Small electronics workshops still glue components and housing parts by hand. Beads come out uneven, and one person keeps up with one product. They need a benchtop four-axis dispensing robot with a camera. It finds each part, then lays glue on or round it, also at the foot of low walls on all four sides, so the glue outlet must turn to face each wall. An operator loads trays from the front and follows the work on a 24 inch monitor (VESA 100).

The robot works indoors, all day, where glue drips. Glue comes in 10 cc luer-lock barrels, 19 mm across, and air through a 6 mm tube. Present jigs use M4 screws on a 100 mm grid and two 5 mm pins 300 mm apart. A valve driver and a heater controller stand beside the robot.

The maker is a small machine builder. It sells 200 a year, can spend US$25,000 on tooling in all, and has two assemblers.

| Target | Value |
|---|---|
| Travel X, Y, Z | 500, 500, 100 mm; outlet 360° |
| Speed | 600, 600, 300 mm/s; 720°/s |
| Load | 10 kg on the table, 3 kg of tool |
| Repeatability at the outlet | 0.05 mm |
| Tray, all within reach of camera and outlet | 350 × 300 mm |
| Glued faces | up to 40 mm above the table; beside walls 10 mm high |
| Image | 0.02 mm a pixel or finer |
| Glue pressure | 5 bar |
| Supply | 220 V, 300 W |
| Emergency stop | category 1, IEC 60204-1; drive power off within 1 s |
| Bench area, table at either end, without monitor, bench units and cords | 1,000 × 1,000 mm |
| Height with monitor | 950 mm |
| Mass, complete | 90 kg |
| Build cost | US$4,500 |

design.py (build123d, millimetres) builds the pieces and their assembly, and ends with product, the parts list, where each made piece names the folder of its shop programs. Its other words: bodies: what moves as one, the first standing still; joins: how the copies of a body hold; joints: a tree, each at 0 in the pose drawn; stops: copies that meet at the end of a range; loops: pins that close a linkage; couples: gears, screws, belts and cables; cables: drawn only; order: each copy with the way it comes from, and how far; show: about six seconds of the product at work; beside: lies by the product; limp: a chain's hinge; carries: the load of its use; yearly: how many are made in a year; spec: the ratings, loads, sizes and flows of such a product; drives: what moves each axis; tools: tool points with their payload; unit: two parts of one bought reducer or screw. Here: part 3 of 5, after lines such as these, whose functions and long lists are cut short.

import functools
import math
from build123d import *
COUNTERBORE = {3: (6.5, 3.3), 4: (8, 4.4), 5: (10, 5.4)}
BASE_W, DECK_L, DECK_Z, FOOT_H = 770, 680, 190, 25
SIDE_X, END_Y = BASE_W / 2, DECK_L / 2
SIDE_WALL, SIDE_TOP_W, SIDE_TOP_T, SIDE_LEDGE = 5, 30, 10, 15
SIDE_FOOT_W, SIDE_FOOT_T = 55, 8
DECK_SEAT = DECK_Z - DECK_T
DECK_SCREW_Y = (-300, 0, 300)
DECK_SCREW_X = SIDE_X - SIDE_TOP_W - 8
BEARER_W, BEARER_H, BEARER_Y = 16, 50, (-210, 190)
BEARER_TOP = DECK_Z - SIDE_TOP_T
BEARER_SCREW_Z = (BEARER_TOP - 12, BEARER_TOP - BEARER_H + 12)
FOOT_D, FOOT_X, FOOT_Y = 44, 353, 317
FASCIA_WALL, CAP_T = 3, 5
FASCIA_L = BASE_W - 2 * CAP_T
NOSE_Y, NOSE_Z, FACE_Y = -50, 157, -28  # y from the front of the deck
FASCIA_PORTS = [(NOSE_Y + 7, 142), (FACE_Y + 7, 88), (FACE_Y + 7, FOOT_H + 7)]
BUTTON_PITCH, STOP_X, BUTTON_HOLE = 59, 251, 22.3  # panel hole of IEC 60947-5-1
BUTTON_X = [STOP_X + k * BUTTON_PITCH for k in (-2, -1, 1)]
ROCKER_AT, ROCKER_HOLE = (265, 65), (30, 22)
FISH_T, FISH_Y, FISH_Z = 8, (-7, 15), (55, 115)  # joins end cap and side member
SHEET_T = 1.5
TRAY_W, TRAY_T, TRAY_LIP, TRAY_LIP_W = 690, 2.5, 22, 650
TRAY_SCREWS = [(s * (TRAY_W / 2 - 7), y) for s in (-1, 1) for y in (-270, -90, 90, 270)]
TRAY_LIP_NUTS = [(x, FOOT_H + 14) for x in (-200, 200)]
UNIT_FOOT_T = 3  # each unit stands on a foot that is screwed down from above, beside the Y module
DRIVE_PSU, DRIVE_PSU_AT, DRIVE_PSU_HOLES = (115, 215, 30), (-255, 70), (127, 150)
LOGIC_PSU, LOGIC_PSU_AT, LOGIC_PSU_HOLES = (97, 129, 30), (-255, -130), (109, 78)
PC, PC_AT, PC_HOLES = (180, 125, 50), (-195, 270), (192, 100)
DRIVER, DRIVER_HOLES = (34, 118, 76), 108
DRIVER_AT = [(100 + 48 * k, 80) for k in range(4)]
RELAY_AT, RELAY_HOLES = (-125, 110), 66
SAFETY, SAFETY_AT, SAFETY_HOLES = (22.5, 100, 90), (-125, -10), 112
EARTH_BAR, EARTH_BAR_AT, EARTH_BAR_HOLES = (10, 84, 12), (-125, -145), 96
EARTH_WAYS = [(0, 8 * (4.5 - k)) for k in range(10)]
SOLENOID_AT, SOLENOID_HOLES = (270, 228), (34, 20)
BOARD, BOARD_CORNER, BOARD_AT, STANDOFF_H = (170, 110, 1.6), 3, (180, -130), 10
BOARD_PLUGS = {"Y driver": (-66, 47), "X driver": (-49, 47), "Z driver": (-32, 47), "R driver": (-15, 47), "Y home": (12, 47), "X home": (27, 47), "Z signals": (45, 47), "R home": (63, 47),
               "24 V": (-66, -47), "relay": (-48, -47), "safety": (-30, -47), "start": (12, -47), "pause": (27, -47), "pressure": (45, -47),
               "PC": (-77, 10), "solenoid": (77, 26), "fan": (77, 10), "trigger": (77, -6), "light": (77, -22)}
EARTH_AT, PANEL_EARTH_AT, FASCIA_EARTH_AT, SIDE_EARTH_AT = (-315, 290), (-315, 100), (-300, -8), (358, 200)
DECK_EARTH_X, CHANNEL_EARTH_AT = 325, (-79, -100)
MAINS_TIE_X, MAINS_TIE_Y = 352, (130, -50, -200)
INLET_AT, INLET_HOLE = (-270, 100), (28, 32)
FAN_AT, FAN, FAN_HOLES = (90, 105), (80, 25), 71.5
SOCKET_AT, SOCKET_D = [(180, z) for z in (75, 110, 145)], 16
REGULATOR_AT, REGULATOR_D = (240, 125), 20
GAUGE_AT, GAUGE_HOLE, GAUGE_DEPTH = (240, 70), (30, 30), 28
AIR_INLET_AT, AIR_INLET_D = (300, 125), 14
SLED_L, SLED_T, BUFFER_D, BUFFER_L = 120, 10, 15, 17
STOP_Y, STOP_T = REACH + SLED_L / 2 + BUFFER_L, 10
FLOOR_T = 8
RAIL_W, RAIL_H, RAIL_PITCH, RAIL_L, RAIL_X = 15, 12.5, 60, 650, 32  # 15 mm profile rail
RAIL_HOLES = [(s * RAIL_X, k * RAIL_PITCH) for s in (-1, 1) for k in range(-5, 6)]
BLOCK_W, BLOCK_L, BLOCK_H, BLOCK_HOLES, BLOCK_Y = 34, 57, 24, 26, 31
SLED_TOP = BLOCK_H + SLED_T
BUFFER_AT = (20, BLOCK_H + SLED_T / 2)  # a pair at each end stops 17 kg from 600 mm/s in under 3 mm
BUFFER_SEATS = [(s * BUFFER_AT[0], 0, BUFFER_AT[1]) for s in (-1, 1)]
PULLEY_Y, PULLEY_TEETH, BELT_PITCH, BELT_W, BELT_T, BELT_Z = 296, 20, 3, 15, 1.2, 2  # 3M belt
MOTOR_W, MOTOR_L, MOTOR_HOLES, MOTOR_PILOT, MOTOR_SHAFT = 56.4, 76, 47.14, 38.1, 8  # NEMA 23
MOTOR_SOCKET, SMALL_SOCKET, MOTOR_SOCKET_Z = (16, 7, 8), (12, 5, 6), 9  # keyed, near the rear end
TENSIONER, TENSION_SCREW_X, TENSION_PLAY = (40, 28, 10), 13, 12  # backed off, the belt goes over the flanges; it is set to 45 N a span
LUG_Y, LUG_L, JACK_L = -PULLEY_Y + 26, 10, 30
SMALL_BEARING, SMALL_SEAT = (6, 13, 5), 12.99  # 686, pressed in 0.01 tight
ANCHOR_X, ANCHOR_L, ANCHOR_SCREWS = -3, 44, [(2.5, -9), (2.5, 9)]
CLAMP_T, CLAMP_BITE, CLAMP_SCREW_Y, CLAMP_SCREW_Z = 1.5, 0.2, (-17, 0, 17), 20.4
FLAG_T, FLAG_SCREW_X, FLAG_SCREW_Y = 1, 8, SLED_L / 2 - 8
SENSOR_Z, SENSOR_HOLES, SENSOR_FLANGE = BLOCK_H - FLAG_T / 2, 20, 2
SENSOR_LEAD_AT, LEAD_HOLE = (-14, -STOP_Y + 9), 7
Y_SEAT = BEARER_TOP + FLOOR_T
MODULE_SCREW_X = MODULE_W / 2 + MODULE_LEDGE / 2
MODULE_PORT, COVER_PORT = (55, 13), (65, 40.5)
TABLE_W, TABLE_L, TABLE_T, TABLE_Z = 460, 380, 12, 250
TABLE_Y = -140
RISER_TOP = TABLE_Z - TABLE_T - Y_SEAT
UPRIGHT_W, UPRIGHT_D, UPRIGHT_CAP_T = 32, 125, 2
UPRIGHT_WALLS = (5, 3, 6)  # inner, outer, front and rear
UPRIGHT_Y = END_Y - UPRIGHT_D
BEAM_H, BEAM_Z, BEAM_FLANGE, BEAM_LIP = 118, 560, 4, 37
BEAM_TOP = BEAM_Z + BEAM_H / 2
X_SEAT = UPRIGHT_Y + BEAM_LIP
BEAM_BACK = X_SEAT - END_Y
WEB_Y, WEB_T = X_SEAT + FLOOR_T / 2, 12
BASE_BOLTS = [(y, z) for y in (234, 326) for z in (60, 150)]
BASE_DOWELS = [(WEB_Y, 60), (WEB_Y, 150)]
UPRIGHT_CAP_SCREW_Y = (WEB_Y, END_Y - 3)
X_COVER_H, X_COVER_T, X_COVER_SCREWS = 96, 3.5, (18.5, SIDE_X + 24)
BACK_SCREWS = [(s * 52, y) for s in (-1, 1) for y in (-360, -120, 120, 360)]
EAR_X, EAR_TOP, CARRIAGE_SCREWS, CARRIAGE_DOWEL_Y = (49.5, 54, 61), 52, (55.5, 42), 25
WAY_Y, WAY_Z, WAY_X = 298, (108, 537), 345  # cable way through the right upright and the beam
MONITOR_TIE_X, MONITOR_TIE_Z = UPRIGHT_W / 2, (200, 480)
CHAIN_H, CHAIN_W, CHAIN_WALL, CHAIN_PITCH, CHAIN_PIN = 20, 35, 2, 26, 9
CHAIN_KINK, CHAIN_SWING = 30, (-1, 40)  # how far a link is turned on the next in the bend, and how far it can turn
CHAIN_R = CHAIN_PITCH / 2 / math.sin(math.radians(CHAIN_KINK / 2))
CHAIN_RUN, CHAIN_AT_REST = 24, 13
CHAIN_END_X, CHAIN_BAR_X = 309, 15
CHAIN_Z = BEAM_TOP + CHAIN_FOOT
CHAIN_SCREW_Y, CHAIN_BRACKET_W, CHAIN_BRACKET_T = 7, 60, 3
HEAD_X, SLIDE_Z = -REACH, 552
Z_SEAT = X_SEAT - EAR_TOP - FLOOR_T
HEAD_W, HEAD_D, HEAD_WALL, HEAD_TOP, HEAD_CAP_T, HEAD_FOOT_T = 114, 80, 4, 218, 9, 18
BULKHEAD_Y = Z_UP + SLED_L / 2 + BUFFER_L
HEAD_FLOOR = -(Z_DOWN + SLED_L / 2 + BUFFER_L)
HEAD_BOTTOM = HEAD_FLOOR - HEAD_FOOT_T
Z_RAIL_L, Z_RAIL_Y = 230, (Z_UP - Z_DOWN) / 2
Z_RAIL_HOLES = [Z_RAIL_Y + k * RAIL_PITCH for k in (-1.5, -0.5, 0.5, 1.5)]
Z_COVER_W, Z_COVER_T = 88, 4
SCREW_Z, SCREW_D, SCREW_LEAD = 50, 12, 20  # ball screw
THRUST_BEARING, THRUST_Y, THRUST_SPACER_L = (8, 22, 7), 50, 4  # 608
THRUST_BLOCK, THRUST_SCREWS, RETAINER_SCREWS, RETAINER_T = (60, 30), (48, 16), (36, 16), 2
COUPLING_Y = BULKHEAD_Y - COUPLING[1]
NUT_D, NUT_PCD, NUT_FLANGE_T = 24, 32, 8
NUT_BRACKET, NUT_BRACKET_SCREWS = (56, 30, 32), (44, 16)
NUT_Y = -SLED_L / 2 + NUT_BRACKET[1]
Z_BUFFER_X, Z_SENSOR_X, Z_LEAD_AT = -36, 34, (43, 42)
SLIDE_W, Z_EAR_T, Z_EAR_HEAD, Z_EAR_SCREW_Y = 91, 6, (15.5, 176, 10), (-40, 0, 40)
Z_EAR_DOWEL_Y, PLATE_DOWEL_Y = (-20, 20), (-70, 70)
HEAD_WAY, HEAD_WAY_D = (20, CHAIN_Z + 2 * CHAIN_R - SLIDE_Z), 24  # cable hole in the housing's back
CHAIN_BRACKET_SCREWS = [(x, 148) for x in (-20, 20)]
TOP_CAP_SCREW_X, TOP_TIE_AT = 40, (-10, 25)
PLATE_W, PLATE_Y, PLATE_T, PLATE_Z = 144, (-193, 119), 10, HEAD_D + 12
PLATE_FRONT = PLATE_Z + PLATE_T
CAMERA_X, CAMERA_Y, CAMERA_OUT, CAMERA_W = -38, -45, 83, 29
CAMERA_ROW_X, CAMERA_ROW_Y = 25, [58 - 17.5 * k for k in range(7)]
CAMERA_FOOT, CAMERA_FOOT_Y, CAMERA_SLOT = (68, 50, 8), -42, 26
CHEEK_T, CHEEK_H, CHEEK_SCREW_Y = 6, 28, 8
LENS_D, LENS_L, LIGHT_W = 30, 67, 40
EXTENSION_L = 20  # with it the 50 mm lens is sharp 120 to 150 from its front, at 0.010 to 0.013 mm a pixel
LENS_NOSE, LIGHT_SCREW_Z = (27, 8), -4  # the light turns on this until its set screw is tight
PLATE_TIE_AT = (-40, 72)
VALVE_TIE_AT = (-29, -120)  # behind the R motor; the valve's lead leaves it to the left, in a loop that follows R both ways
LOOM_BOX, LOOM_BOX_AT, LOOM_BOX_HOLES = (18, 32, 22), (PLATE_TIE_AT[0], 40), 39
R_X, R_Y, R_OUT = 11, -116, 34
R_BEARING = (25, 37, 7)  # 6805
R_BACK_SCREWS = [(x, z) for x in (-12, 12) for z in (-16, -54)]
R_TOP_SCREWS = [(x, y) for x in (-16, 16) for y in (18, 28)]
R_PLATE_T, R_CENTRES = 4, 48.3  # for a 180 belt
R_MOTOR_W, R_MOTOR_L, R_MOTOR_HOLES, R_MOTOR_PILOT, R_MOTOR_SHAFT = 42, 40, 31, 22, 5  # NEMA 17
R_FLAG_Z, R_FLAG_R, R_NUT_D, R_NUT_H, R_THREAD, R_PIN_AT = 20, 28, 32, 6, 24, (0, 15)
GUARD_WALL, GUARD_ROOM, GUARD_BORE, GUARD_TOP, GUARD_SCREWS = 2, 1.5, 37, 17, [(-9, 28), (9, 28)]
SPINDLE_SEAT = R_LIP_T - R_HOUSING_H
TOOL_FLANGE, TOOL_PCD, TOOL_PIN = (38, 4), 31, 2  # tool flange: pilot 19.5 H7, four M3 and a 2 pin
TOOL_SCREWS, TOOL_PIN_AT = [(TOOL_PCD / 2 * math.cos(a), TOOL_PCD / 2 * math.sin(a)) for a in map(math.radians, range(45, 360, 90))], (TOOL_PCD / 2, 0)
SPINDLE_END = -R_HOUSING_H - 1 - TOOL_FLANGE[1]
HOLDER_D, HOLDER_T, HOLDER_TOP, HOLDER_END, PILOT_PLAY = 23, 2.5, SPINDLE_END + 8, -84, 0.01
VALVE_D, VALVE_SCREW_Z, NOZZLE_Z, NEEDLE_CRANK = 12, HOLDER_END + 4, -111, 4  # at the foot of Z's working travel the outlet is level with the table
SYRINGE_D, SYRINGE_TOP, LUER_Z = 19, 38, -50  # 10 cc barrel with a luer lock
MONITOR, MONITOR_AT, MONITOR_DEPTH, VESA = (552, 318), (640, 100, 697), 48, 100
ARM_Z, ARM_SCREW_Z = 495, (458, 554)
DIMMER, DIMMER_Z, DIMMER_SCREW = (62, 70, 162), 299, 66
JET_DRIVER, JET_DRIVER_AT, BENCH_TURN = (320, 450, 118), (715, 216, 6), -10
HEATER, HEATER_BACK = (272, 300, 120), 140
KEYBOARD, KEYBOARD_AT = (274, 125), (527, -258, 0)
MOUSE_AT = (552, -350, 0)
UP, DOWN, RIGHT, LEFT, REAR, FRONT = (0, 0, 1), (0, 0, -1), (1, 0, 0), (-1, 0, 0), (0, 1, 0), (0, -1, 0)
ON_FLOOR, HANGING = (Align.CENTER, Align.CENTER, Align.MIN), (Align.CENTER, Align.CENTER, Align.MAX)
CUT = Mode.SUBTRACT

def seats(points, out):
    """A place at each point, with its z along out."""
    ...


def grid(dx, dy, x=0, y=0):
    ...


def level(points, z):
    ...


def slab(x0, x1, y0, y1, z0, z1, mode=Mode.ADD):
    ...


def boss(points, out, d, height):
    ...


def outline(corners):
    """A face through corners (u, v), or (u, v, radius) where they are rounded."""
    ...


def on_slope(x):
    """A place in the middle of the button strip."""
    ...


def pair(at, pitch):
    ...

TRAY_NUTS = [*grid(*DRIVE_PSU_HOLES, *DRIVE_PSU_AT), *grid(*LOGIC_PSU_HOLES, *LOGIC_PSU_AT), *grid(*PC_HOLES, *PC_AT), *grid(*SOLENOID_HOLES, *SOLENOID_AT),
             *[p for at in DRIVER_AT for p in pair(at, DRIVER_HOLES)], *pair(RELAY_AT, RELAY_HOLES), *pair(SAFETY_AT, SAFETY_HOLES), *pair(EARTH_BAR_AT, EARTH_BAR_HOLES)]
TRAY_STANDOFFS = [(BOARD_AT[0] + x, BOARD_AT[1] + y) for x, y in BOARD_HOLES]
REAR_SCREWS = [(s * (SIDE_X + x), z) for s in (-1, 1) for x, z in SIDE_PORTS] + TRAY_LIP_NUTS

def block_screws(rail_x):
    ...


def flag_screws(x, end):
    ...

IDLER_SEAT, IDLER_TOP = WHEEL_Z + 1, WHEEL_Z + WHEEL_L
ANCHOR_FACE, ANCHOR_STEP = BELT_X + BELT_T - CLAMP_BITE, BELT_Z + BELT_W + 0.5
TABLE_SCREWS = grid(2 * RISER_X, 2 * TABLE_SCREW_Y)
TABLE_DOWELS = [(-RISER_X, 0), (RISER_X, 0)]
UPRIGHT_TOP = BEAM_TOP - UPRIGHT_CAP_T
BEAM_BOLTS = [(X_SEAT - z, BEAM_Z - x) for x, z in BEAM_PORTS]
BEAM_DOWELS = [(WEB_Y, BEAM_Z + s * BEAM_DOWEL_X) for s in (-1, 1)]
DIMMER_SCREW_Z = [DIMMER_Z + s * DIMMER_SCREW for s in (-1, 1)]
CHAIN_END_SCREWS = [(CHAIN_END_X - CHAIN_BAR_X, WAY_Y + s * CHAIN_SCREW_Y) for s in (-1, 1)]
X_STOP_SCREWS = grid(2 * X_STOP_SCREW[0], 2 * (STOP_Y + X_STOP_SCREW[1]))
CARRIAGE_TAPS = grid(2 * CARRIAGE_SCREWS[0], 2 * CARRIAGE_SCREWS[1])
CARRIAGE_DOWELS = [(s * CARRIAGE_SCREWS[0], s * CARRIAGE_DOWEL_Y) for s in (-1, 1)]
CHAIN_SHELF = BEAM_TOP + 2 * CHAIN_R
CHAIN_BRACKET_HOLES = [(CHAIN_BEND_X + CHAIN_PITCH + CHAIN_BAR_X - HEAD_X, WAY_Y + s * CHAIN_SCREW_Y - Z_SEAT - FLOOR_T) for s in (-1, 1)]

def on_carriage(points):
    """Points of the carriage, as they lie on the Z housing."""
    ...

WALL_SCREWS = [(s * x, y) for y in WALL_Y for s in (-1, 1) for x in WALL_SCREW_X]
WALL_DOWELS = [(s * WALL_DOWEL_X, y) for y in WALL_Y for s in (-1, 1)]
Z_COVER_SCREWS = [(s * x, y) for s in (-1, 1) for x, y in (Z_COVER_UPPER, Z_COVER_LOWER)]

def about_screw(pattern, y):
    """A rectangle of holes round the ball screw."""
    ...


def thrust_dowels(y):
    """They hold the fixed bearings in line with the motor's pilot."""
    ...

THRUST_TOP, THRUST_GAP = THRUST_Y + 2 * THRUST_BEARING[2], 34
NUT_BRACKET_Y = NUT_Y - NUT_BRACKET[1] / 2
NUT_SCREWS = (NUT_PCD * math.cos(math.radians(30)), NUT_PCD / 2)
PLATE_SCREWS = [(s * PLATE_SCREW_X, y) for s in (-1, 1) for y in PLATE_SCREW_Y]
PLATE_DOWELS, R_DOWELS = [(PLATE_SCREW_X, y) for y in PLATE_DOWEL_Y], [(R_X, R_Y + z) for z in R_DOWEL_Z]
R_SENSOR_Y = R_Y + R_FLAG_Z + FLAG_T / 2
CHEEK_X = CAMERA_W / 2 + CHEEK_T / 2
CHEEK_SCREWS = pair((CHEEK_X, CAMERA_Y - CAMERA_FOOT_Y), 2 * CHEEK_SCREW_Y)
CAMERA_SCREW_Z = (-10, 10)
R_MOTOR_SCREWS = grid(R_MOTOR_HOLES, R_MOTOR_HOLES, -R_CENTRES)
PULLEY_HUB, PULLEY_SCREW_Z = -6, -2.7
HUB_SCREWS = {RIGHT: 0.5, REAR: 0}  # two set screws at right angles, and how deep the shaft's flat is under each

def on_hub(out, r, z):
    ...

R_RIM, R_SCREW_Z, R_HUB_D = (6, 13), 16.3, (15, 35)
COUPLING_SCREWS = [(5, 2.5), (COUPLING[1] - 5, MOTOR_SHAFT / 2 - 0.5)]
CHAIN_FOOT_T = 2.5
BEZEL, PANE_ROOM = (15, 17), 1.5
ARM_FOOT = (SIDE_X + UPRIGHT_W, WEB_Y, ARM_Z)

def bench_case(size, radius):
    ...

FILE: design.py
def make_heater_controller():
    with BuildPart() as case:
        bench_case(HEATER, 4)
    return case.part


def make_lamp_button():
    with BuildPart() as button:
        slab(-10, 10, -3, 0, -10, 10)
        slab(-7.5, 7.5, -6, -3, -7.5, 7.5)
    return button.part


def make_thermostat():
    """72 mm panel instrument."""
    with BuildPart() as instrument:
        slab(-36, 36, -8, 0, -36, 36)
        slab(-32, 32, -8, -6, -12, 32, CUT)
        boss([(x, -8, -22) for x in (-24, -8, 8, 24)], FRONT, 11, 1.5)
    return instrument.part


def make_keyboard():
    w, deep = KEYBOARD
    tilt, pitch = 3, 19
    with BuildPart() as keyboard:
        extrude(Plane.YZ * outline([(0, 0), (deep, 0), (deep, 10 + deep * math.tan(math.radians(tilt)), 3), (0, 10, 3)]), amount=w / 2, both=True)
        with Locations(Pos(0, 0, 10) * Rot(tilt, 0, 0) * Pos(0, 73, -1)), GridLocations(pitch, pitch, 14, 5):
            Box(16, 16, 6, align=ON_FLOOR)
        with Locations(Pos(0, 0, 10) * Rot(tilt, 0, 0) * Pos(0, 16, -1)):
            Box(111, 16, 6, align=ON_FLOOR)
            with Locations(*[(s * k * pitch, 0) for s in (-1, 1) for k in (3.5, 4.5, 5.5, 6.5)]):
                Box(16, 16, 6, align=ON_FLOOR)
    return keyboard.part


def make_mouse():
    with BuildPart() as mouse:
        for z, w, length in ((0, 58, 98), (8, 68, 108), (20, 63, 96), (30, 45, 66), (35, 18, 28)):
            with BuildSketch(Plane.XY.offset(z)):
                Ellipse(w / 2, length / 2)
        loft()
        with Locations((0, 27, 23)):
            Cylinder(11, 6, rotation=(0, 90, 0))
    return mouse.part


# Where each copy stands, which body carries it, and the order in which it goes in

WORLD = Location()
Y_AXIS = Pos(0, 0, Y_SEAT)
X_AXIS = Plane((0, X_SEAT, BEAM_Z), x_dir=DOWN, z_dir=FRONT).location
Z_AXIS = Plane((HEAD_X, Z_SEAT, SLIDE_Z), x_dir=RIGHT, z_dir=FRONT).location
UPRIGHT_AGAIN = Rot(-90, 0, 0)
SCREW_AXIS = Z_AXIS * Pos(0, 0, SCREW_Z) * UPRIGHT_AGAIN
R_AXIS = Z_AXIS * Pos(R_X, R_Y, PLATE_FRONT + R_OUT) * UPRIGHT_AGAIN
CAMERA_AXIS = Z_AXIS * Pos(CAMERA_X, CAMERA_Y, PLATE_FRONT + CAMERA_OUT) * UPRIGHT_AGAIN
FASCIA_AT, HALF_TURN, TO_FRONT = Pos(0, -END_Y, 0), Rot(0, 0, 180), Rot(0, 0, -90)
PANEL_Y = END_Y + SHEET_T
FASCIA_EARTH, SIDE_EARTH = (FASCIA_EARTH_AT[0], FASCIA_EARTH_AT[1] - END_Y), {s: (s * SIDE_EARTH_AT[0], SIDE_EARTH_AT[1]) for s in (-1, 1)}
SCREW_KINDS = {"Cap": "ISO4762", "Button": "ISO7380", "Countersunk": "ISO10642", "Set": "ISO4026"}

places, bodies, joins = {}, {"frame": []}, []


def spot(frame, point):
    return [round(v, 3) for v in (frame * Pos(*point)).position]


def way(frame, direction):
    return [round(v, 4) + 0 for v in (frame * Pos(*direction)).position - frame.position]


def fit(piece, spots, body="frame"):
    """Stands copies of a piece in the product, and gives their names."""
    had = places.setdefault(piece, [])
    spots = spots if isinstance(spots, list) else [spots]
    names = [f"{piece}-{len(had) + k + 1}" for k in range(len(spots))]
    had += spots
    bodies.setdefault(body, []).extend(names)
    return names


def put(copies, frame=WORLD, side=None, travel=80):
    return {"put": copies, "from": way(frame, side), "travel": travel} if side else {"put": copies}


def onto(piece, frame, points, out, body="frame", travel=60):
    """Copies that stand on a face and come in along their own axes."""
    return put(fit(piece, [frame * s for s in seats(points, out)], body), frame, out, travel)


def screws(size, frame, points, out, body="frame"):
    kind, thread = size.split()
    return onto(f"{kind} screw {thread}", frame, points, out, body)


def group(name, steps, frame, side, travel):
    """Built on the bench, then brought in as one."""
    return [{"group": name, "steps": steps}, put([f"@{name}"], frame, side, travel)]


def joined(step, other, how):
    joins.extend([copy, other, how] for copy in step["put"])
    return step


def last(piece):
    return f"{piece}-{len(places[piece])}"


def bearing(size, place, inner_body, outer_body):
    return fit(f"Inner ring {size}", place, inner_body) + fit(f"Outer ring {size}", place, outer_body)


def sensor_steps(frame, point, out, across, body="frame", turn=WORLD):
    holes = [Vector(point) + Vector(out) * SENSOR_FLANGE + Vector(across) * s * SENSOR_HOLES / 2 for s in (-1, 1)]
    return [put(fit("Home sensor", frame * seats([point], out)[0] * turn, body), frame, out, 60), screws("Button M3x8", frame, holes, out, body)]


def dowels(size, frame, points, out, seat, body="frame"):
    """Pairs of a round and a diamond pin, pressed into the faces at these points by half their length; the lands stand across the line between the two."""
    half = int(size.split("x")[1]) / 2
    feet = [Vector(p) - Vector(out) * half for p in points]
    rounds = [frame * at for at in seats(feet[::2], out)]
    diamonds = [frame * Plane(b, x_dir=(b - a).cross(Vector(out)), z_dir=out).location for a, b in zip(feet[::2], feet[1::2])]
    return joined(put(fit(f"Dowel {size}", rounds, body) + fit(f"Diamond pin {size}", diamonds, body), frame, out, 60), seat, "press")


def tie_steps(spots, body="frame"):
    """Mounts for cable ties; the cable runs along each one's x."""
    return [put(fit("Tie mount", spots, body), spots[0], UP, 60), put(fit("Button screw M3x8", [at * Pos(0, 0, 2) for at in spots], body), spots[0], UP, 60)]


EARTH_STACK = {"Toothed washer": 0.8, "Earth tag": 0.8, "Nut M4": 3.2}


def earth_steps(point, out, stack=tuple(EARTH_STACK)):
    """One ring terminal under each nut, on a toothed washer that bites into the metal."""
    return [onto(piece, WORLD, [Vector(point) + Vector(out) * sum(map(EARTH_STACK.get, stack[:k]))], out) for k, piece in enumerate(stack)]


def hub_steps(frame, shaft, z, body):
    return [screws("Set M3x5", frame, [on_hub(out, shaft / 2 - flat + 5, z)], out, body) for out, flat in HUB_SCREWS.items()]


def flag_steps(sled, x, end, body):
    flag = fit("Home flag", sled * Pos(x, end * SLED_L / 2, BLOCK_H - FLAG_T) * Rot(0, 0, 90 - 90 * end), body)
    return [put(flag, sled, DOWN), screws("Button M3x6", sled, level(flag_screws(x, end), BLOCK_H - FLAG_T), DOWN, body)]


def block_steps(sled, rails, body, travel):
    return [put(fit("Rail block", [sled * Pos(x, s * BLOCK_Y) for x in rails], body), sled, FRONT, travel) for s in (1, -1)]


def stop_steps(name, piece, frame, end):
    """An end of a belt axis with its buffers; the one at the idler has the home sensor."""
    at = frame * Rot(0, 0, 90 + 90 * end) * Pos(0, -STOP_Y)
    steps = [put(fit(piece, at)), onto("Buffer", at, BUFFER_SEATS, REAR)]
    return at, group(f"{name} stop {end}", steps + (sensor_steps(at, (0, 0, SENSOR_Z), REAR, UP) if end < 0 else []), at, FRONT, 120)


def from_the_side(step, frame):
    """Lowered between the walls of a belt axis, and then moved across into place."""
    return {"put": step["put"], "path": [[12 * v for v in way(frame, RIGHT)], [60 * v for v in way(frame, UP)]]}


def belt_axis(name, frame, sled_piece, sled_y, body, socket_turn=WORLD):
    """Rails, motor, idler, belt and sled, on a floor that is there already."""
    sled, rotor_body, idler_body = frame * Pos(0, sled_y), f"{name} rotor", f"{name} idler"
    motor, idler, back, jack_z = frame * Pos(0, PULLEY_Y), frame * Pos(0, -PULLEY_Y), -FLOOR_T - TENSIONER[2], -FLOOR_T - TENSIONER[2] / 2
    steps = [put(fit("Rail", [frame * Pos(s * RAIL_X, 0) for s in (-1, 1)]), frame, UP), screws("Cap M4x14", frame, level(RAIL_HOLES, RAIL_H - 5.3), UP)]
    steps += [onto("Grommet", frame, [(*SENSOR_LEAD_AT, 0)], UP)]
    steps += group(f"{name} motor", [
        put(fit("Stator", motor * Pos(0, 0, -FLOOR_T) * socket_turn) + fit("Rotor", motor * Pos(0, 0, -FLOOR_T), rotor_body)),
        put(fit("Pulley", motor, rotor_body), frame, UP),
        *hub_steps(motor, MOTOR_SHAFT, PULLEY_SCREW_Z, rotor_body)], frame, DOWN, 140)
    steps += [screws("Cap M4x12", motor, level(grid(MOTOR_HOLES, MOTOR_HOLES), -FLOOR_T - 5), DOWN)]
    steps += group(f"{name} tensioner", [
        put(fit("Tension block", idler * Pos(0, 0, -FLOOR_T))),
        joined(put(fit("Idler pin", idler), frame, UP), last("Tension block"), "press")], frame, DOWN, 140)
    steps += [screws("Cap M4x16", idler, [(s * TENSION_SCREW_X, 0, back) for s in (-1, 1)], DOWN),
              put(fit("Jack lug", frame * Pos(0, LUG_Y, -FLOOR_T)), frame, DOWN, 100),
              screws("Cap M4x16", frame, [(s * TENSION_SCREW_X, LUG_Y, back) for s in (-1, 1)], DOWN)]
    steps += group(f"{name} jack screw", [
        put(fit(f"Cap screw M4x{JACK_L}", idler * seats([(0, TENSIONER[1] / 2 + JACK_L, jack_z)], REAR)[0])),
        put(fit("Nut M4", frame * seats([(0, LUG_Y + LUG_L / 2, jack_z)], REAR)[0]), frame, FRONT, 40)], frame, REAR, 40)
    wheel = [put(fit("Idler", idler, idler_body))]
    for z, side in ((IDLER_SEAT, DOWN), (IDLER_TOP - SMALL_BEARING[2], UP)):
        if side == UP:
            wheel.append(put(fit("Idler spacer", idler * Pos(0, 0, IDLER_SEAT + SMALL_BEARING[2])), frame, UP))
        wheel.append(put(bearing(686, idler * Pos(0, 0, z), "frame", idler_body), frame, side))
        joins.append([last("Outer ring 686"), last("Idler"), "press"])
    steps += group(f"{name} idler wheel", wheel, frame, UP, 80)
    steps += [screws("Button M4x8", idler, [(0, 0, IDLER_TOP)], UP)]
    # With the tensioner backed off the belt is led round both wheels, and its ends are clamped in the open, before blocks and sled go on
    steps += [put(fit("Belt anchor", sled, body), frame, UP), {"put": fit("Long belt", frame * Pos(0, 0, BELT_Z)), "in_place": "wound"},
              from_the_side(onto("Clamp plate", sled, [(ANCHOR_FACE, 0, 0)], RIGHT, body), frame),
              from_the_side(screws("Button M3x8", sled, [(ANCHOR_FACE + CLAMP_T, y, CLAMP_SCREW_Z) for y in CLAMP_SCREW_Y], RIGHT, body), frame),
              *block_steps(sled, (-RAIL_X, RAIL_X), body, 400)]
    steps += group(f"{name} sled", [put(fit(sled_piece, sled, body)), *flag_steps(sled, 0, -1, body)], frame, UP, 80)
    seat = SLED_TOP - COUNTERBORE[4][1]
    return steps + [screws("Cap M4x10", sled, level(block_screws((-RAIL_X, RAIL_X)), seat), UP, body), screws("Cap M4x14", sled, level(ANCHOR_SCREWS, seat), UP, body)]


def panel_nut(piece, nut, place, wall):
    """A part that goes through a panel, and its nut behind."""
    return [put(fit(piece, place), place, UP), put(fit(nut, place * Pos(0, 0, -wall) * Rot(180, 0, 0)), place, DOWN, 50)]

def base_steps():
    side = {s: f"{hand} side" for s, hand in ((-1, "Left"), (1, "Right"))}
    steps = [put(fit("Bearer", [Pos(0, y, BEARER_TOP) for y in BEARER_Y]))]
    for s in (-1, 1):
        out = (s, 0, 0)
        steps += [put(fit(side[s], Pos(s * SIDE_X, 0)), WORLD, out),
                  screws("Button M6x16", WORLD, [(s * SIDE_X, y, z) for y in BEARER_Y for z in BEARER_SCREW_Z], out),
                  dowels("5x10", WORLD, [(s * SIDE_X, y, z) for y, z in BASE_DOWELS], out, last(side[s])),
                  screws("Button M4x16", WORLD, [(*SIDE_EARTH[s], FOOT_H)], DOWN), *earth_steps((*SIDE_EARTH[s], FOOT_H + SIDE_FOOT_T), UP)]
    steps += tie_steps([Pos(-MAINS_TIE_X, y, FOOT_H + SIDE_FOOT_T) * TO_FRONT for y in MAINS_TIE_Y]) + tray_steps()
    fascia = [put(fit("Fascia", FASCIA_AT)), screws("Button M4x10", WORLD, [(*FASCIA_EARTH, FOOT_H)], DOWN), *earth_steps((*FASCIA_EARTH, FOOT_H + FASCIA_WALL), UP)]
    stop = FASCIA_AT * on_slope(STOP_X)
    for x in BUTTON_X:
        fascia += panel_nut("Push button", "Button nut", FASCIA_AT * on_slope(x), FASCIA_WALL)
    fascia += [put(fit("Stop legend", stop), stop, UP), put(fit("Stop switch", stop) + fit("Mushroom", stop), stop, UP, 100),
               put(fit("Button nut", stop * Pos(0, 0, -FASCIA_WALL) * Rot(180, 0, 0)), stop, DOWN, 60)]
    rocker = FASCIA_AT * seats([(ROCKER_AT[0], FACE_Y, ROCKER_AT[1])], FRONT)[0]
    fascia.append(put(fit("Mains switch", rocker) + fit("Rocker", rocker), WORLD, FRONT))
    joins.append(["Mains switch-1", "Fascia-1", "snap"])
    for s, hand in ((-1, "Left"), (1, "Right")):
        out = (s, 0, 0)
        fascia += [put(fit(f"{hand} end cap", FASCIA_AT * Pos(s * FASCIA_L / 2, 0)), WORLD, out),
                   onto("Fish plate", FASCIA_AT, [(s * FASCIA_L / 2, sum(FISH_Y) / 2, sum(FISH_Z) / 2)], (-s, 0, 0)),
                   screws("Countersunk M4x12", FASCIA_AT, [(s * SIDE_X, y, z) for y, z in FASCIA_PORTS + [(FISH_Y[0], z) for z in FISH_Z]], out)]
    steps += group("fascia", fascia, WORLD, FRONT, 100)
    return steps + [screws("Countersunk M4x12", FASCIA_AT, [(s * SIDE_X, FISH_Y[1], z) for z in FISH_Z], (s, 0, 0)) for s in (-1, 1)]


def y_steps():
    steps = [put(fit("Y channel", Y_AXIS)), *earth_steps((*CHANNEL_EARTH_AT, BEARER_TOP), DOWN, ("Toothed washer", "Earth tag")),
             screws("Button M4x8", WORLD, [(*CHANNEL_EARTH_AT, BEARER_TOP - 1.6)], DOWN), *belt_axis("y", Y_AXIS, "Saddle", TABLE_Y, "table")]
    for end in (-1, 1):
        at, plate = stop_steps("y", "Y end plate", Y_AXIS, end)
        steps += plate + ([put(fit("Y cover", Y_AXIS), WORLD, UP)] if end < 0 else [])
        for (x, z), m, size in ((MODULE_PORT, 5, "Cap M5x16"), (COVER_PORT, 3, "Cap M3x12")):
            steps.append(screws(size, at, [(s * x, COUNTERBORE[m][1] - STOP_T, z) for s in (-1, 1)], FRONT))
    return group("y axis", steps, WORLD, UP, 140) + [screws("Countersunk M6x20", WORLD, [(s * MODULE_SCREW_X, y, DECK_SEAT) for s in (-1, 1) for y in BEARER_Y], UP)]


def bridge_steps():
    beam = [put(fit("Beam", X_AXIS)), *belt_axis("x", X_AXIS, "Carriage", HEAD_X, "head", HALF_TURN)]
    for end in (-1, 1):
        beam += stop_steps("x", "X stop", X_AXIS, end)[1]
        beam.append(dowels("5x10", WORLD, [(end * SIDE_X, y, z) for y, z in BEAM_DOWELS], (end, 0, 0), "Beam-1"))
    beam += [screws("Cap M4x16", X_AXIS, level(X_STOP_SCREWS, -FLOOR_T), DOWN), onto("Beam trim", WORLD, [(WAY_X, WAY_Y, BEAM_TOP)], UP),
             dowels("6x16", X_AXIS * Pos(0, HEAD_X), level(CARRIAGE_DOWELS, EAR_TOP), UP, "Carriage-1", "head")]
    steps = []
    for s, hand in ((1, "Right"), (-1, "Left")):
        out = (s, 0, 0)
        steps.append(put(fit(f"{hand} upright", Pos(s * SIDE_X, 0)), WORLD, out))
        if s > 0:
            steps += [onto("Base trim", WORLD, [(SIDE_X - SIDE_WALL, WAY_Y, WAY_Z[0])], LEFT), onto("Upright trim", WORLD, [(SIDE_X, WAY_Y, WAY_Z[1])], LEFT),
                      *tie_steps([Plane((SIDE_X + MONITOR_TIE_X, END_Y, z), x_dir=UP, z_dir=REAR).location for z in MONITOR_TIE_Z]),
                      *group("x axis", beam, WORLD, LEFT, 820)]
        steps += [screws("Cap M8x20", WORLD, [(s * (SIDE_X + UPRIGHT_WALLS[0]), y, z) for y, z in BASE_BOLTS + BEAM_BOLTS], out),
                  onto("Nut M8", WORLD, [(s * (SIDE_X - SIDE_WALL), y, z) for y, z in BASE_BOLTS], (-s, 0, 0))]
    middle = [s * (SIDE_X + UPRIGHT_W / 2) for s in (-1, 1)]
    return steps + [put(fit("Upright cap", [Pos(x, UPRIGHT_Y + UPRIGHT_D / 2, UPRIGHT_TOP) for x in middle]), WORLD, UP),
                    screws("Button M3x8", WORLD, [(x, y, BEAM_TOP) for x in middle for y in UPRIGHT_CAP_SCREW_Y], UP),
                    put(fit("X cover", X_AXIS * Pos(0, 0, BEAM_LIP)), WORLD, FRONT),
                    screws("Button M4x10", X_AXIS, level(grid(2 * X_COVER_SCREWS[0], 2 * X_COVER_SCREWS[1]), BEAM_LIP + X_COVER_T), UP)]


def z_steps():
    z, shaft, seat = Z_AXIS, SCREW_AXIS * TO_FRONT, SLED_TOP - COUNTERBORE[4][1]
    motor_y = BULKHEAD_Y + STOP_T
    housing = [put(fit("Z housing", z, "head")), dowels("5x10", z, level(WALL_DOWELS, 0), UP, "Z housing-1", "head")]
    steps = [*group("z housing", housing, z, UP, 80), screws("Countersunk M5x16", z, level(on_carriage(CARRIAGE_TAPS), 0), UP, "head"),
             put(fit("Z rail", z * Pos(0, Z_RAIL_Y), "head"), z, UP, 100), screws("Cap M4x14", z, [(0, y, RAIL_H - 5.3) for y in Z_RAIL_HOLES], UP, "head"),
             onto("Head grommet", z, [(*HEAD_WAY, -FLOOR_T)], DOWN, "head"), *block_steps(z, [0], "slide", 240)]
    slide = [put(fit("Z slide", z, "slide")), *flag_steps(z, Z_SENSOR_X, 1, "slide")]
    for side in (z, z * HALF_TURN):
        slide += [dowels("5x10", side, [(SLIDE_W / 2, y, BUFFER_AT[1]) for y in Z_EAR_DOWEL_Y], RIGHT, "Z slide-1", "slide"),
                  put(fit("Z ear", side * Pos(SLIDE_W / 2, 0), "slide"), side, RIGHT),
                  screws("Countersunk M4x16", side, [(SLIDE_W / 2 + Z_EAR_T, y, BUFFER_AT[1]) for y in Z_EAR_SCREW_Y], RIGHT, "slide")]
    slide.append(dowels("6x12", z, level(PLATE_DOWELS, PLATE_Z), UP, "Z ear-1", "slide"))
    steps += group("z slide", slide, z, UP, 100) + [screws("Cap M4x10", z, level(block_screws([0]), seat), UP, "slide")]
    drive = [put(fit("Thrust block", z, "head")), dowels("5x10", z, thrust_dowels(BULKHEAD_Y), REAR, "Thrust block-1", "head")]
    drive.append(put(fit("Thrust shim", SCREW_AXIS * Pos(0, 0, THRUST_TOP), "head"), WORLD, DOWN))
    drive += [put(bearing(608, SCREW_AXIS * Pos(0, 0, THRUST_Y + k * THRUST_BEARING[2]), "z rotor", "head"), WORLD, DOWN) for k in (1, 0)]
    drive += [put(fit("Retainer", SCREW_AXIS * Pos(0, 0, THRUST_Y - RETAINER_T), "head"), WORLD, DOWN),
              screws("Button M3x8", z, about_screw(RETAINER_SCREWS, THRUST_Y - RETAINER_T), FRONT, "head")]
    drive += group("ball screw", [
        put(fit("Ball screw", shaft, "z rotor") + fit("Ball nut", SCREW_AXIS * Pos(0, 0, NUT_Y), "slide")),
        put(fit("Nut bracket", z, "slide"), WORLD, DOWN, 140),
        screws("Cap M4x16", z, about_screw(NUT_SCREWS, NUT_Y + NUT_FLANGE_T), REAR, "slide"),
        put(bearing(686, SCREW_AXIS * Pos(0, 0, HEAD_FLOOR - SMALL_BEARING[2]), "z rotor", "head"), WORLD, DOWN, 40)], WORLD, DOWN, 80)
    joins.append([last("Inner ring 686"), "Ball screw-1", "press"])  # pushed on by its inner ring; the outer one floats in the bottom cap
    drive += [put(fit("Thrust spacer", shaft * Pos(0, 0, THRUST_TOP), "z rotor"), WORLD, UP),
              put(fit("Screw locknut", shaft * Pos(0, 0, THRUST_TOP + THRUST_SPACER_L), "z rotor"), WORLD, UP),
              put(fit("Coupling", shaft * Pos(0, 0, COUPLING_Y), "z rotor"), WORLD, UP),
              put(fit("Bulkhead", z * Pos(0, BULKHEAD_Y), "head"), WORLD, UP),
              screws("Cap M4x16", z, about_screw(THRUST_SCREWS, motor_y - COUNTERBORE[4][1]), REAR, "head"),
              put(fit("Brake stator", shaft * Pos(0, 0, motor_y) * Rot(180, 0, 0) * TO_FRONT, "head") + fit("Brake rotor", shaft * Pos(0, 0, motor_y) * Rot(180, 0, 0), "z rotor"), WORLD, UP),
              screws("Cap M4x12", z, about_screw((MOTOR_HOLES, MOTOR_HOLES), motor_y + 5), REAR, "head"),
              screws("Set M4x6", shaft, [(r + 6, 0, COUPLING_Y + up) for up, r in COUPLING_SCREWS], RIGHT, "z rotor"),
              onto("Buffer", z, [(Z_BUFFER_X, BULKHEAD_Y, BUFFER_AT[1])], FRONT, "head"),
              onto("Bulkhead grommet", z, [(Z_LEAD_AT[0], motor_y, Z_LEAD_AT[1])], REAR, "head"),
              *sensor_steps(z, (Z_SENSOR_X, BULKHEAD_Y, SENSOR_Z), FRONT, UP, "head", HALF_TURN)]
    drive += group("bottom cap", [put(fit("Bottom cap", z * Pos(0, HEAD_BOTTOM), "head")), onto("Buffer", z, [(Z_BUFFER_X, HEAD_FLOOR, BUFFER_AT[1])], REAR, "head")], WORLD, DOWN, 60)
    steps += group("z drive", drive, z, UP, 120)
    steps += [screws("Cap M4x16", z, level(WALL_SCREWS, -FLOOR_T), DOWN, "head"),
              screws("Cap M4x35", z, level(grid(*NUT_BRACKET_SCREWS, 0, NUT_BRACKET_Y), seat + NUT_BRACKET[2]), UP, "slide")]
    return steps + [put(fit("Top cap", z * Pos(0, HEAD_TOP), "head"), WORLD, UP),
                    screws("Button M4x16", z, [(s * TOP_CAP_SCREW_X, HEAD_TOP + HEAD_CAP_T, -FLOOR_T / 2) for s in (-1, 1)], REAR, "head"),
                    *tie_steps([z * Pos(TOP_TIE_AT[0], HEAD_TOP + HEAD_CAP_T, TOP_TIE_AT[1]) * UPRIGHT_AGAIN], "head"),
                    put(fit("Z cover", z * Pos(0, 0, HEAD_D), "head"), z, UP),
                    screws("Button M3x10", z, level(Z_COVER_SCREWS, HEAD_D + Z_COVER_T), UP, "head")]


# How far each link is turned up from the one before: along the beam, round the bend and back to the head
CHAIN_KINKS = [0] * CHAIN_RUN + [CHAIN_KINK / 2] + [CHAIN_KINK] * 5 + [CHAIN_KINK / 2, 0]
CHAIN_BODIES = ["frame"] * CHAIN_AT_REST + [f"link {k}" for k in range(CHAIN_AT_REST, len(CHAIN_KINKS) - 1)] + ["head"]
CHAIN_LINKS = [Pos(CHAIN_END_X, WAY_Y, CHAIN_Z) * HALF_TURN]
for kink in CHAIN_KINKS[1:]:
    CHAIN_LINKS.append(CHAIN_LINKS[-1] * Pos(CHAIN_PITCH, 0) * Rot(0, -kink, 0))


def chain_steps():
    bracket = Pos(HEAD_X, Z_SEAT + FLOOR_T, CHAIN_SHELF)
    ends = fit("Chain end", CHAIN_LINKS[0]) + fit("Chain end", CHAIN_LINKS[-1] * Rot(180, 0, 0), "head")
    links = [name for link, body in zip(CHAIN_LINKS[1:-1], CHAIN_BODIES[1:]) for name in fit("Chain link", link, body)]
    return [put(fit("Chain bracket", bracket, "head"), WORLD, REAR),
            screws("Button M4x10", Z_AXIS, level(CHAIN_BRACKET_SCREWS, -FLOOR_T - CHAIN_BRACKET_T), DOWN, "head"),
            put(ends, WORLD, REAR),
            screws("Button M4x12", WORLD, level(CHAIN_END_SCREWS, BEAM_TOP + CHAIN_FOOT_T), UP),
            {"put": fit("Lock nut M4", seats(level(CHAIN_END_SCREWS, BEAM_TOP - BEAM_FLANGE), DOWN)), "path": [[0, 0, -18], [0, 80, 0]]},
            screws("Button M4x12", bracket, level(CHAIN_BRACKET_HOLES, CHAIN_FOOT_T), UP, "head"),
            onto("Lock nut M4", bracket, level(CHAIN_BRACKET_HOLES, -CHAIN_BRACKET_T), DOWN, "head"),
            *[{"put": links[k::2], "in_place": "opened"} for k in (0, 1)],  # each link is sprung open over the pins of the next
            put(fit("Beam back", X_AXIS * Pos(0, 0, BEAM_BACK - SHEET_T)), WORLD, REAR),
            screws("Button M3x6", X_AXIS, level(BACK_SCREWS, BEAM_BACK - SHEET_T), DOWN)]


def tool_steps():
    z, r, motor, camera = Z_AXIS, R_AXIS, R_AXIS * Pos(-R_CENTRES, 0) * TO_FRONT, CAMERA_AXIS
    above = Pos(0, 0, SPINDLE_SEAT + R_BEARING[2])
    unit = [put(fit("R housing", r, "slide")), dowels("6x12", z, level(R_DOWELS, PLATE_FRONT), DOWN, "R housing-1", "slide"),
            put(bearing(6805, r * Pos(0, 0, SPINDLE_SEAT), "spindle", "slide"), r, UP),
            put(fit("Outer spacer", r * above, "slide") + fit("Inner spacer", r * above, "spindle"), r, UP),
            put(bearing(6805, r * Pos(0, 0, -R_BEARING[2]), "spindle", "slide"), r, UP),
            *group("spindle", [put(fit("Spindle", r, "spindle")),
                               joined(onto("Dowel 2x6", r, [(*TOOL_PIN_AT, SPINDLE_END + TOOL_FLANGE[1])], DOWN, "spindle"), "Spindle-1", "press")], r, DOWN, 120),
            put(fit("Wave washer", r, "slide"), r, UP),
            put(fit("R motor plate", r, "slide"), r, UP), screws("Countersunk M3x10", r, level(R_TOP_SCREWS, R_PLATE_T), UP, "slide"),
            *group("r motor", [put(fit("R stator", motor, "slide") + fit("R rotor", motor, "r rotor")), put(fit("R pinion", motor, "r rotor"), r, UP),
                               *hub_steps(motor, R_MOTOR_SHAFT, R_SCREW_Z, "r rotor")], r, DOWN, 80),
            screws("Button M3x8", r, level(R_MOTOR_SCREWS, R_PLATE_T), UP, "slide"), put(fit("R pulley", r, "spindle"), r, UP),
            joined(onto("Dowel 2x6", r, [(*R_PIN_AT, R_FLAG_Z - 5)], UP, "spindle"), "R pulley-1", "press"),
            {"put": fit("R belt", r * Pos(0, 0, R_RIM[0] + 0.5), "slide"), "in_place": "wound"},  # with the motor slid inward
            put(fit("Belt guard", r, "slide"), r, UP), screws("Button M3x16", r, level(GUARD_SCREWS, GUARD_TOP), UP, "slide"),
            put(fit("R flag", r * Pos(0, 0, R_FLAG_Z), "spindle"), r, UP), put(fit("R locknut", r * Pos(0, 0, R_FLAG_Z + FLAG_T), "spindle"), r, UP),
            screws("Set M3x4", r, [(0, -R_THREAD / 2 - 4, R_FLAG_Z + FLAG_T + R_NUT_H / 2)], FRONT, "spindle"),
            screws("Set M3x5", r, [(0, -R_BEARING[0] / 2 - 5, R_SCREW_Z)], FRONT, "spindle")]
    plate = [put(fit("Tool plate", z * Pos(0, 0, PLATE_Z), "slide")), *sensor_steps(z, (R_X, R_SENSOR_Y, PLATE_FRONT), UP, REAR, "slide"),
             *tie_steps([z * Pos(*VALVE_TIE_AT, PLATE_FRONT)], "slide"),
             *group("r unit", unit, z, UP, 80), screws("Cap M4x20", z, [(R_X + x, R_Y + up, PLATE_Z) for x, up in R_BACK_SCREWS], DOWN, "slide"),
             *tie_steps([z * Pos(*PLATE_TIE_AT, PLATE_FRONT) * TO_FRONT], "slide"),
             onto("Loom box", z, [(*LOOM_BOX_AT, PLATE_FRONT)], UP, "slide"), screws("Button M3x8", z, level(pair(LOOM_BOX_AT, LOOM_BOX_HOLES), PLATE_FRONT + 2), UP, "slide")]
    foot = z * Pos(CAMERA_X, CAMERA_FOOT_Y, PLATE_FRONT)
    tube, lens, light = (camera * Pos(0, 0, -16 - down) for down in (0, EXTENSION_L, EXTENSION_L + LENS_L))
    vision = [put(fit("Camera foot", foot, "slide")), onto("Camera cheek", foot, [(CHEEK_X, CAMERA_Y - CAMERA_FOOT_Y, CAMERA_FOOT[2])], UP, "slide"),
              screws("Countersunk M3x16", foot, level(CHEEK_SCREWS, 0), DOWN, "slide"),
              put(fit("Camera", camera, "slide"), WORLD, LEFT), screws("Button M3x10", camera, [(CAMERA_W / 2 + CHEEK_T, y, 0) for y in CAMERA_SCREW_Z], RIGHT, "slide"),
              put(fit("Extension tube", tube, "slide"), WORLD, DOWN), put(fit("Lens", lens, "slide"), WORLD, DOWN), put(fit("Light", light, "slide"), WORLD, DOWN),
              screws("Set M3x6", light, [(-(LENS_NOSE[0] - 0.05) / 2 - 6, 0, LIGHT_SCREW_Z)], LEFT, "slide")]
    valve = [put(fit("Valve holder", r, "spindle")), put(fit("Jet valve", r, "spindle"), r, UP),
             screws("Set M3x5", r, [(0, -(VALVE_D - PILOT_PLAY) / 2 - 5, VALVE_SCREW_Z)], FRONT, "spindle")]
    slot_screws = [(CAMERA_X + s * CAMERA_ROW_X, y, PLATE_FRONT + CAMERA_FOOT[2] - COUNTERBORE[3][1]) for s in (-1, 1) for y in CAMERA_ROW_Y[-2:]]
    steps = [*group("tool plate", plate, z, UP, 60), screws("Cap M5x12", z, level(PLATE_SCREWS, PLATE_FRONT - COUNTERBORE[5][1]), UP, "slide"),
             *group("camera", vision, z, UP, 120), screws("Cap M3x12", z, slot_screws, UP, "slide"),
             *group("valve", valve, r, DOWN, 50), screws("Button M3x6", r, level(TOOL_SCREWS, SPINDLE_END - HOLDER_T), DOWN, "spindle"),
             put(fit("Needle", r, "spindle"), r, DOWN, 30),
             put(fit("Syringe", r, "spindle"), r, UP, 100)]
    adapter = put(fit("Syringe adapter", r * Pos(0, 0, SYRINGE_TOP), "spindle"), r, UP) | {"turn": {"at": spot(r, (0, 0, 0)), "axis": list(UP), "angle": 90}}
    return steps + [joined(adapter, "Syringe-1", "press")]  # its O-ring grips in the barrel and its claws take the pressure


BOARD_Z = FOOT_H - TRAY_T + STANDOFF_H


def tray_steps():
    """Tray and feet go on while the base is a light frame; all that follows goes in from above."""
    under, lip, feet = FOOT_H - TRAY_T, END_Y - TRAY_T, grid(2 * FOOT_X, 2 * FOOT_Y)
    on_tray = lambda piece, spots: onto(piece, WORLD, level(spots, FOOT_H), UP, travel=170)
    tray = [put(fit("Floor tray", Pos(0, 0, FOOT_H))),
            joined(onto("Clinch nut", WORLD, level(TRAY_NUTS, under), DOWN), "Floor tray-1", "press"),
            joined(onto("Clinch nut", WORLD, [(x, lip, z) for x, z in TRAY_LIP_NUTS], FRONT), "Floor tray-1", "press"),
            joined(put(fit("Standoff", [Pos(*p, under) for p in TRAY_STANDOFFS]) + fit("Earth stud", Pos(*EARTH_AT, under)), WORLD, DOWN), "Floor tray-1", "press"),
            *earth_steps((*EARTH_AT, FOOT_H), UP, (*EARTH_STACK, "Earth tag", "Nut M4"))]
    return [*group("tray", tray, WORLD, DOWN, 60), screws("Button M4x10", WORLD, level(TRAY_SCREWS, under), DOWN),
            onto("Nut M8", WORLD, level(feet, FOOT_H), DOWN), put(fit("Foot", [Pos(*p) for p in feet]), WORLD, DOWN),
            on_tray("Drive supply", [DRIVE_PSU_AT]), on_tray("Logic supply", [LOGIC_PSU_AT]), on_tray("Vision PC", [PC_AT]), on_tray("Solenoid", [SOLENOID_AT]),
            on_tray("Driver", DRIVER_AT), on_tray("Stop relay", [RELAY_AT]), on_tray("Safety relay", [SAFETY_AT]), on_tray("Earth bar", [EARTH_BAR_AT]),
            screws("Button M4x8", WORLD, level(TRAY_NUTS, FOOT_H + UNIT_FOOT_T), UP),
            onto("Control board", WORLD, [(*BOARD_AT, BOARD_Z)], UP), screws("Button M3x6", WORLD, level(TRAY_STANDOFFS, BOARD_Z + BOARD[2]), UP)]


def closing_steps():
    decks = []
    for s in (1, -1):
        sheet = [put(fit("Deck sheet", Rot(0, 0, 90 - 90 * s) * Pos(0, 0, DECK_SEAT))),
                 joined(onto("Earth stud", WORLD, [(s * DECK_EARTH_X, 0, DECK_Z)], DOWN) | {"from": list(UP)}, last("Deck sheet"), "press"),
                 *earth_steps((s * DECK_EARTH_X, 0, DECK_SEAT), DOWN)]
        decks += [{"group": f"deck {s}", "steps": sheet}, {"put": [f"@deck {s}"], "path": [[0, 0, 12], [0, DECK_L + 20, 0]]}]
    on_panel = lambda at: seats([(at[0], PANEL_Y, at[1])], REAR)[0]
    fan_holes = grid(FAN_HOLES, FAN_HOLES, *FAN_AT)
    panel = [put(fit("Rear panel", seats([(0, PANEL_Y, 0)], FRONT)[0])),
             joined(put(fit("Mains inlet", on_panel(INLET_AT) * HALF_TURN), WORLD, REAR), "Rear panel-1", "snap"),
             joined(onto("Earth stud", WORLD, [(PANEL_EARTH_AT[0], PANEL_Y, PANEL_EARTH_AT[1])], FRONT) | {"from": list(REAR)}, "Rear panel-1", "press"),
             *earth_steps((PANEL_EARTH_AT[0], END_Y, PANEL_EARTH_AT[1]), FRONT),
             joined(put(fit("Pressure gauge", on_panel(GAUGE_AT) * HALF_TURN), WORLD, REAR), "Rear panel-1", "snap"),
             put(fit("Fan", on_panel(FAN_AT) * Pos(0, 0, -SHEET_T)), WORLD, FRONT), screws("Button M4x35", WORLD, [(x, PANEL_Y, z) for x, z in fan_holes], REAR),
             onto("Lock nut M4", WORLD, [(x, END_Y - FAN[1], z) for x, z in fan_holes], FRONT),
             *[step for at in SOCKET_AT for step in panel_nut("Socket", "Socket nut", on_panel(at), SHEET_T)],
             *panel_nut("Air inlet", "Air inlet nut", on_panel(AIR_INLET_AT), SHEET_T),
             put(fit("Regulator", on_panel(REGULATOR_AT)), WORLD, FRONT), put(fit("Regulator nut", on_panel(REGULATOR_AT)), WORLD, REAR)]
    return [*decks, screws("Button M3x6", WORLD, [(s * x, y, DECK_Z) for s in (-1, 1) for x in (MODULE_SCREW_X, DECK_SCREW_X) for y in DECK_SCREW_Y], UP),
            *group("rear panel", panel, WORLD, REAR, 80), screws("Button M4x8", WORLD, [(x, PANEL_Y, z) for x, z in REAR_SCREWS], REAR)]


def table_steps():
    sled = Y_AXIS * Pos(0, TABLE_Y)
    return [dowels("6x16", sled, level(TABLE_DOWELS, RISER_TOP), UP, "Saddle-1", "table"),
            put(fit("Table", sled * Pos(0, 0, RISER_TOP), "table"), WORLD, UP, 40),
            screws("Cap M5x16", sled, level(TABLE_SCREWS, RISER_TOP + TABLE_T - COUNTERBORE[5][1]), UP, "table")]


DRIVER_PLACE = Pos(*JET_DRIVER_AT) * Rot(0, 0, BENCH_TURN)
HEATER_PLACE = DRIVER_PLACE * Pos(0, HEATER_BACK, JET_DRIVER[2] + 6)


def peripheral_steps():
    monitor, driver, heater, outer = Pos(*MONITOR_AT), DRIVER_PLACE, HEATER_PLACE, SIDE_X + UPRIGHT_W
    instruments = [heater * Pos(s * 68, 2, 58) for s in (-1, 1)]
    joins.append(["Heater controller-1", "Jet driver-1", "rests"])
    return [put(fit("Monitor arm", Pos(*ARM_FOOT)) + fit("Light controller", Pos(outer, WEB_Y, DIMMER_Z)), WORLD, RIGHT),
            screws("Button M6x16", WORLD, [(outer + 6, WEB_Y, z) for z in ARM_SCREW_Z], RIGHT), screws("Button M4x8", WORLD, [(outer + 2, WEB_Y, z) for z in DIMMER_SCREW_Z], RIGHT),
            put(fit("Monitor", monitor) + fit("Monitor screen", monitor * Pos(0, 4, (BEZEL[1] - BEZEL[0]) / 2)), WORLD, FRONT),
            screws("Button M4x10", monitor, [(x, MONITOR_DEPTH + 3, z) for x, z in grid(VESA, VESA)], REAR),
            put(fit("Jet driver", driver) + fit("Driver display", driver * Pos(-53, 2, 66)) + fit("Run button", driver * Pos(110, 2, 92)) + fit("Purge button", driver * Pos(110, 2, 39)), WORLD, UP),
            put(fit("Heater controller", heater) + fit("Thermostat", instruments) + fit("Thermostat display", [at * Pos(0, -6, 10) for at in instruments]), WORLD, UP),
            put(fit("Keyboard", Pos(*KEYBOARD_AT)) + fit("Mouse", Pos(*MOUSE_AT)), WORLD, UP)]


order = [*base_steps(), *y_steps(), *bridge_steps(), *z_steps(), *chain_steps(), *tool_steps(), *closing_steps(), *table_steps(), *peripheral_steps()]


def copies(piece, shape):
    return [place * shape for place in places[piece]]

# Electrics
#   220 V, 4 A fuse in the inlet: two-pole mains switch, then the logic supply, and through both poles of the stop relay the drive supply.
#   Earth: from the inlet to the stud on the tray, under a nut of its own; from a second nut to the earth bar, and from there one wire each to both supplies and to all
#     that closes the mains room: rear panel, both sides, fascia, both deck sheets and the Y channel. Bridge, head and table carry only 48 V and less.
#   48 V 7.3 A (drive supply): straight to the four drivers, whose capacitors its soft start charges. Peak phase currents: Y and X 4 A, Z 3 A, R 1.5 A;
#     the drivers draw 2, 2, 1.2 and 0.5 A from the rail. Motor cables are 4 x 0.75 mm2, R in the head loom 4 x 0.34 mm2.
#   24 V 4.5 A (logic supply): PC 1.3 A and control board 1.5 A. The board makes 5 V and 3.3 V for itself.
#   Board to drivers: step, direction, enable and ready, one 5-core each. Board to PC: serial link.
#   Board inputs: home sensors Y, X, Z (Z signal cable) and R (head loom); start and pause buttons; both outputs of the safety relay; each driver's ready; barrel pressure.
#   Board outputs: Z brake 0.2 A (Z signal cable), stop relay 0.1 A, air solenoid 0.1 A, fan 0.1 A, valve trigger (rear socket), light controller 0.2 A.
#   Z brake: its switch is barred unless the Z driver reports ready, so a trip or the loss of 48 V sets it without the processor; a 26 V clamp lets it bite at once.
#   Stop, category 1: both contacts of the button go to the safety relay. At once it sets the brake, vents the syringe and blocks the trigger, and the board ramps X and Y down
#     (0.2 s, 60 mm from full speed); 0.5 s later it takes away the drivers' enable and drops the stop relay. It stays off until reset is pressed, and the reset loop
#     runs through the stop relay's mirror contact, so a welded relay bars the restart.
#   Head loom: R motor, R sensor, camera (USB from the PC), light (from its controller), valve and heater (from the rear sockets). It plugs into the box on the tool plate;
#     motors, brake, sensors, camera, light and valve each have a socket.
#   Air, dry and filtered: inlet, regulator with its gauge, solenoid, 4 mm tube through the chain to the syringe adapter. The monitor shows the pressure, and its loss ends the job.
#     Above 5 bar (3 V from the gauge), or without the gauge's signal, the board takes the power off the solenoid, which vents the barrel.

def cable(d, *legs, finish="black rubber", bend=0):
    """Legs are (body, corner, corner, ...); each corner is rounded to over three diameters, or to bend where there is room."""
    corners = [(leg[0], Vector(p)) for leg in legs for p in leg[1:]]
    runs = [b - a for (_, a), (_, b) in zip(corners, corners[1:])]
    needs = [0] + [max(3.1 * d, bend) * math.tan(math.radians(a.get_angle(b) / 2)) for a, b in zip(runs, runs[1:])] + [0]
    room = [min(1, (run.length - 0.5) / max(a + b, 1e-6)) for run, a, b in zip(runs, needs, needs[1:])]
    points = [(corners[0][0], corners[0][1], runs[0])]
    for k, (body, corner) in enumerate(corners[1:-1], 1):
        cut = needs[k] * min(room[k - 1], room[k])
        points += [(body, corner - runs[k - 1].normalized() * cut, runs[k - 1])] * (cut > 0.2) + [(body, corner + runs[k].normalized() * cut, runs[k])]
    points.append((*corners[-1], runs[-1]))
    return {"d": d, "finish": finish, "through": [[body, [round(v, 2) for v in p], [round(v, 3) for v in run.normalized()]] for body, p, run in points]}


def wire(d, *corners, finish="black rubber"):
    return cable(d, ("frame", *corners), finish=finish)


def plug(name, high, aside=0):
    """Straight up out of a plug on the control board."""
    x, y = BOARD_AT[0] + BOARD_PLUGS[name][0], BOARD_AT[1] + BOARD_PLUGS[name][1] + aside
    return (x, y, BOARD_Z + BOARD[2]), (x, y, high)


def into(point, high):
    """Straight down into a terminal."""
    return (*point[:2], high), point


def supply_terminal(at, size, k):
    return (at[0] + 9.5 * k, at[1] - size[1] / 2 + 8, FOOT_H + 18)


def driver_plug(k, offset):
    return (DRIVER_AT[k][0] + 6, DRIVER_AT[k][1] + offset, FOOT_H + DRIVER[2] + 10)


def relay_tab(i, j):
    return (RELAY_AT[0] + 10 * i, RELAY_AT[1] + 16 * j, FOOT_H + 54)


def safety_terminal(i, end):
    return (SAFETY_AT[0] + 5 * i, SAFETY_AT[1] + end * (SAFETY[1] / 2 - 8), FOOT_H + SAFETY[2] - 20)


def earth_wire(k, high, *corners):
    """From one way of the earth bar."""
    return wire(3, *into((EARTH_BAR_AT[0], EARTH_BAR_AT[1] + EARTH_WAYS[k][1], FOOT_H + EARTH_BAR[2] - 3), high)[::-1], *corners, finish=EARTH)


def to_the_sensor(frame, behind):
    """Through the floor of a belt axis to its home sensor's socket."""
    return [spot(frame, p) for p in ((*SENSOR_LEAD_AT, -behind), (*SENSOR_LEAD_AT, 12), (-7, 2 - STOP_Y, SENSOR_Z - 2))]


def behind_button(x, deep):
    return [spot(FASCIA_AT * on_slope(x), (0, 0, -deep - more)) for more in (0, 22)]


LANES = {"X sensor": -15.5, "loom": -7.5, "Z motor": 0.5, "Z signals": 5.5, "air": 10, "X motor": 15}
RISER, MONITOR_LEAD_X = SIDE_X + 13, SIDE_X + MONITOR_TIE_X


def up_the_upright(lane):
    """From the base through the right upright into the beam."""
    y = WAY_Y + LANES[lane]
    return (RISER, y, WAY_Z[0] - 10), (RISER, y, WAY_Z[1] - 18)


def to_the_chain(lane):
    y = WAY_Y + LANES[lane]
    return *up_the_upright(lane), (WAY_X + 3, y, BEAM_Z + 18), (WAY_X + 3, y, CHAIN_Z)


def through_the_chain(lane):
    return [(body, spot(link, (0, -LANES[lane], 0))) for link, body in list(zip(CHAIN_LINKS, CHAIN_BODIES))[CHAIN_AT_REST - 1:]]


def to_the_way(lane, x):
    return (x, WAY_Y + LANES[lane], WAY_Z[0] - 10)


def head(x, y, z):
    return (HEAD_X + x, y, z)


VALVE_TIE_Z, VALVE_LOOP_X, VALVE_LOOP_Z = SLIDE_Z + VALVE_TIE_AT[1], -71, 352  # 196 of lead from the tie to the valve holder
CHAIN_TOP, HEAD_ROOF = CHAIN_Z + 2 * CHAIN_R, SLIDE_Z + HEAD_TOP + HEAD_CAP_T
DRIVE_MAINS, LOGIC_MAINS = supply_terminal(DRIVE_PSU_AT, DRIVE_PSU, -3), supply_terminal(LOGIC_PSU_AT, LOGIC_PSU, -3)
SWITCH_Y = FACE_Y - END_Y + 29
LOOM_START = (215, WAY_Y + LANES["loom"], WAY_Z[0] - 10)
LOOM_PLUG, LOOM_END = (spot(Z_AXIS, (LOOM_BOX_AT[0], LOOM_BOX_AT[1] + s * (LOOM_BOX[1] / 2 - 4), PLATE_FRONT + out)) for s, out in ((1, 12), (-1, 14)))
SOCKET_OUT, SOCKET_BACK = MOTOR_W / 2 + MOTOR_SOCKET[1], FLOOR_T + MOTOR_L - MOTOR_SOCKET_Z
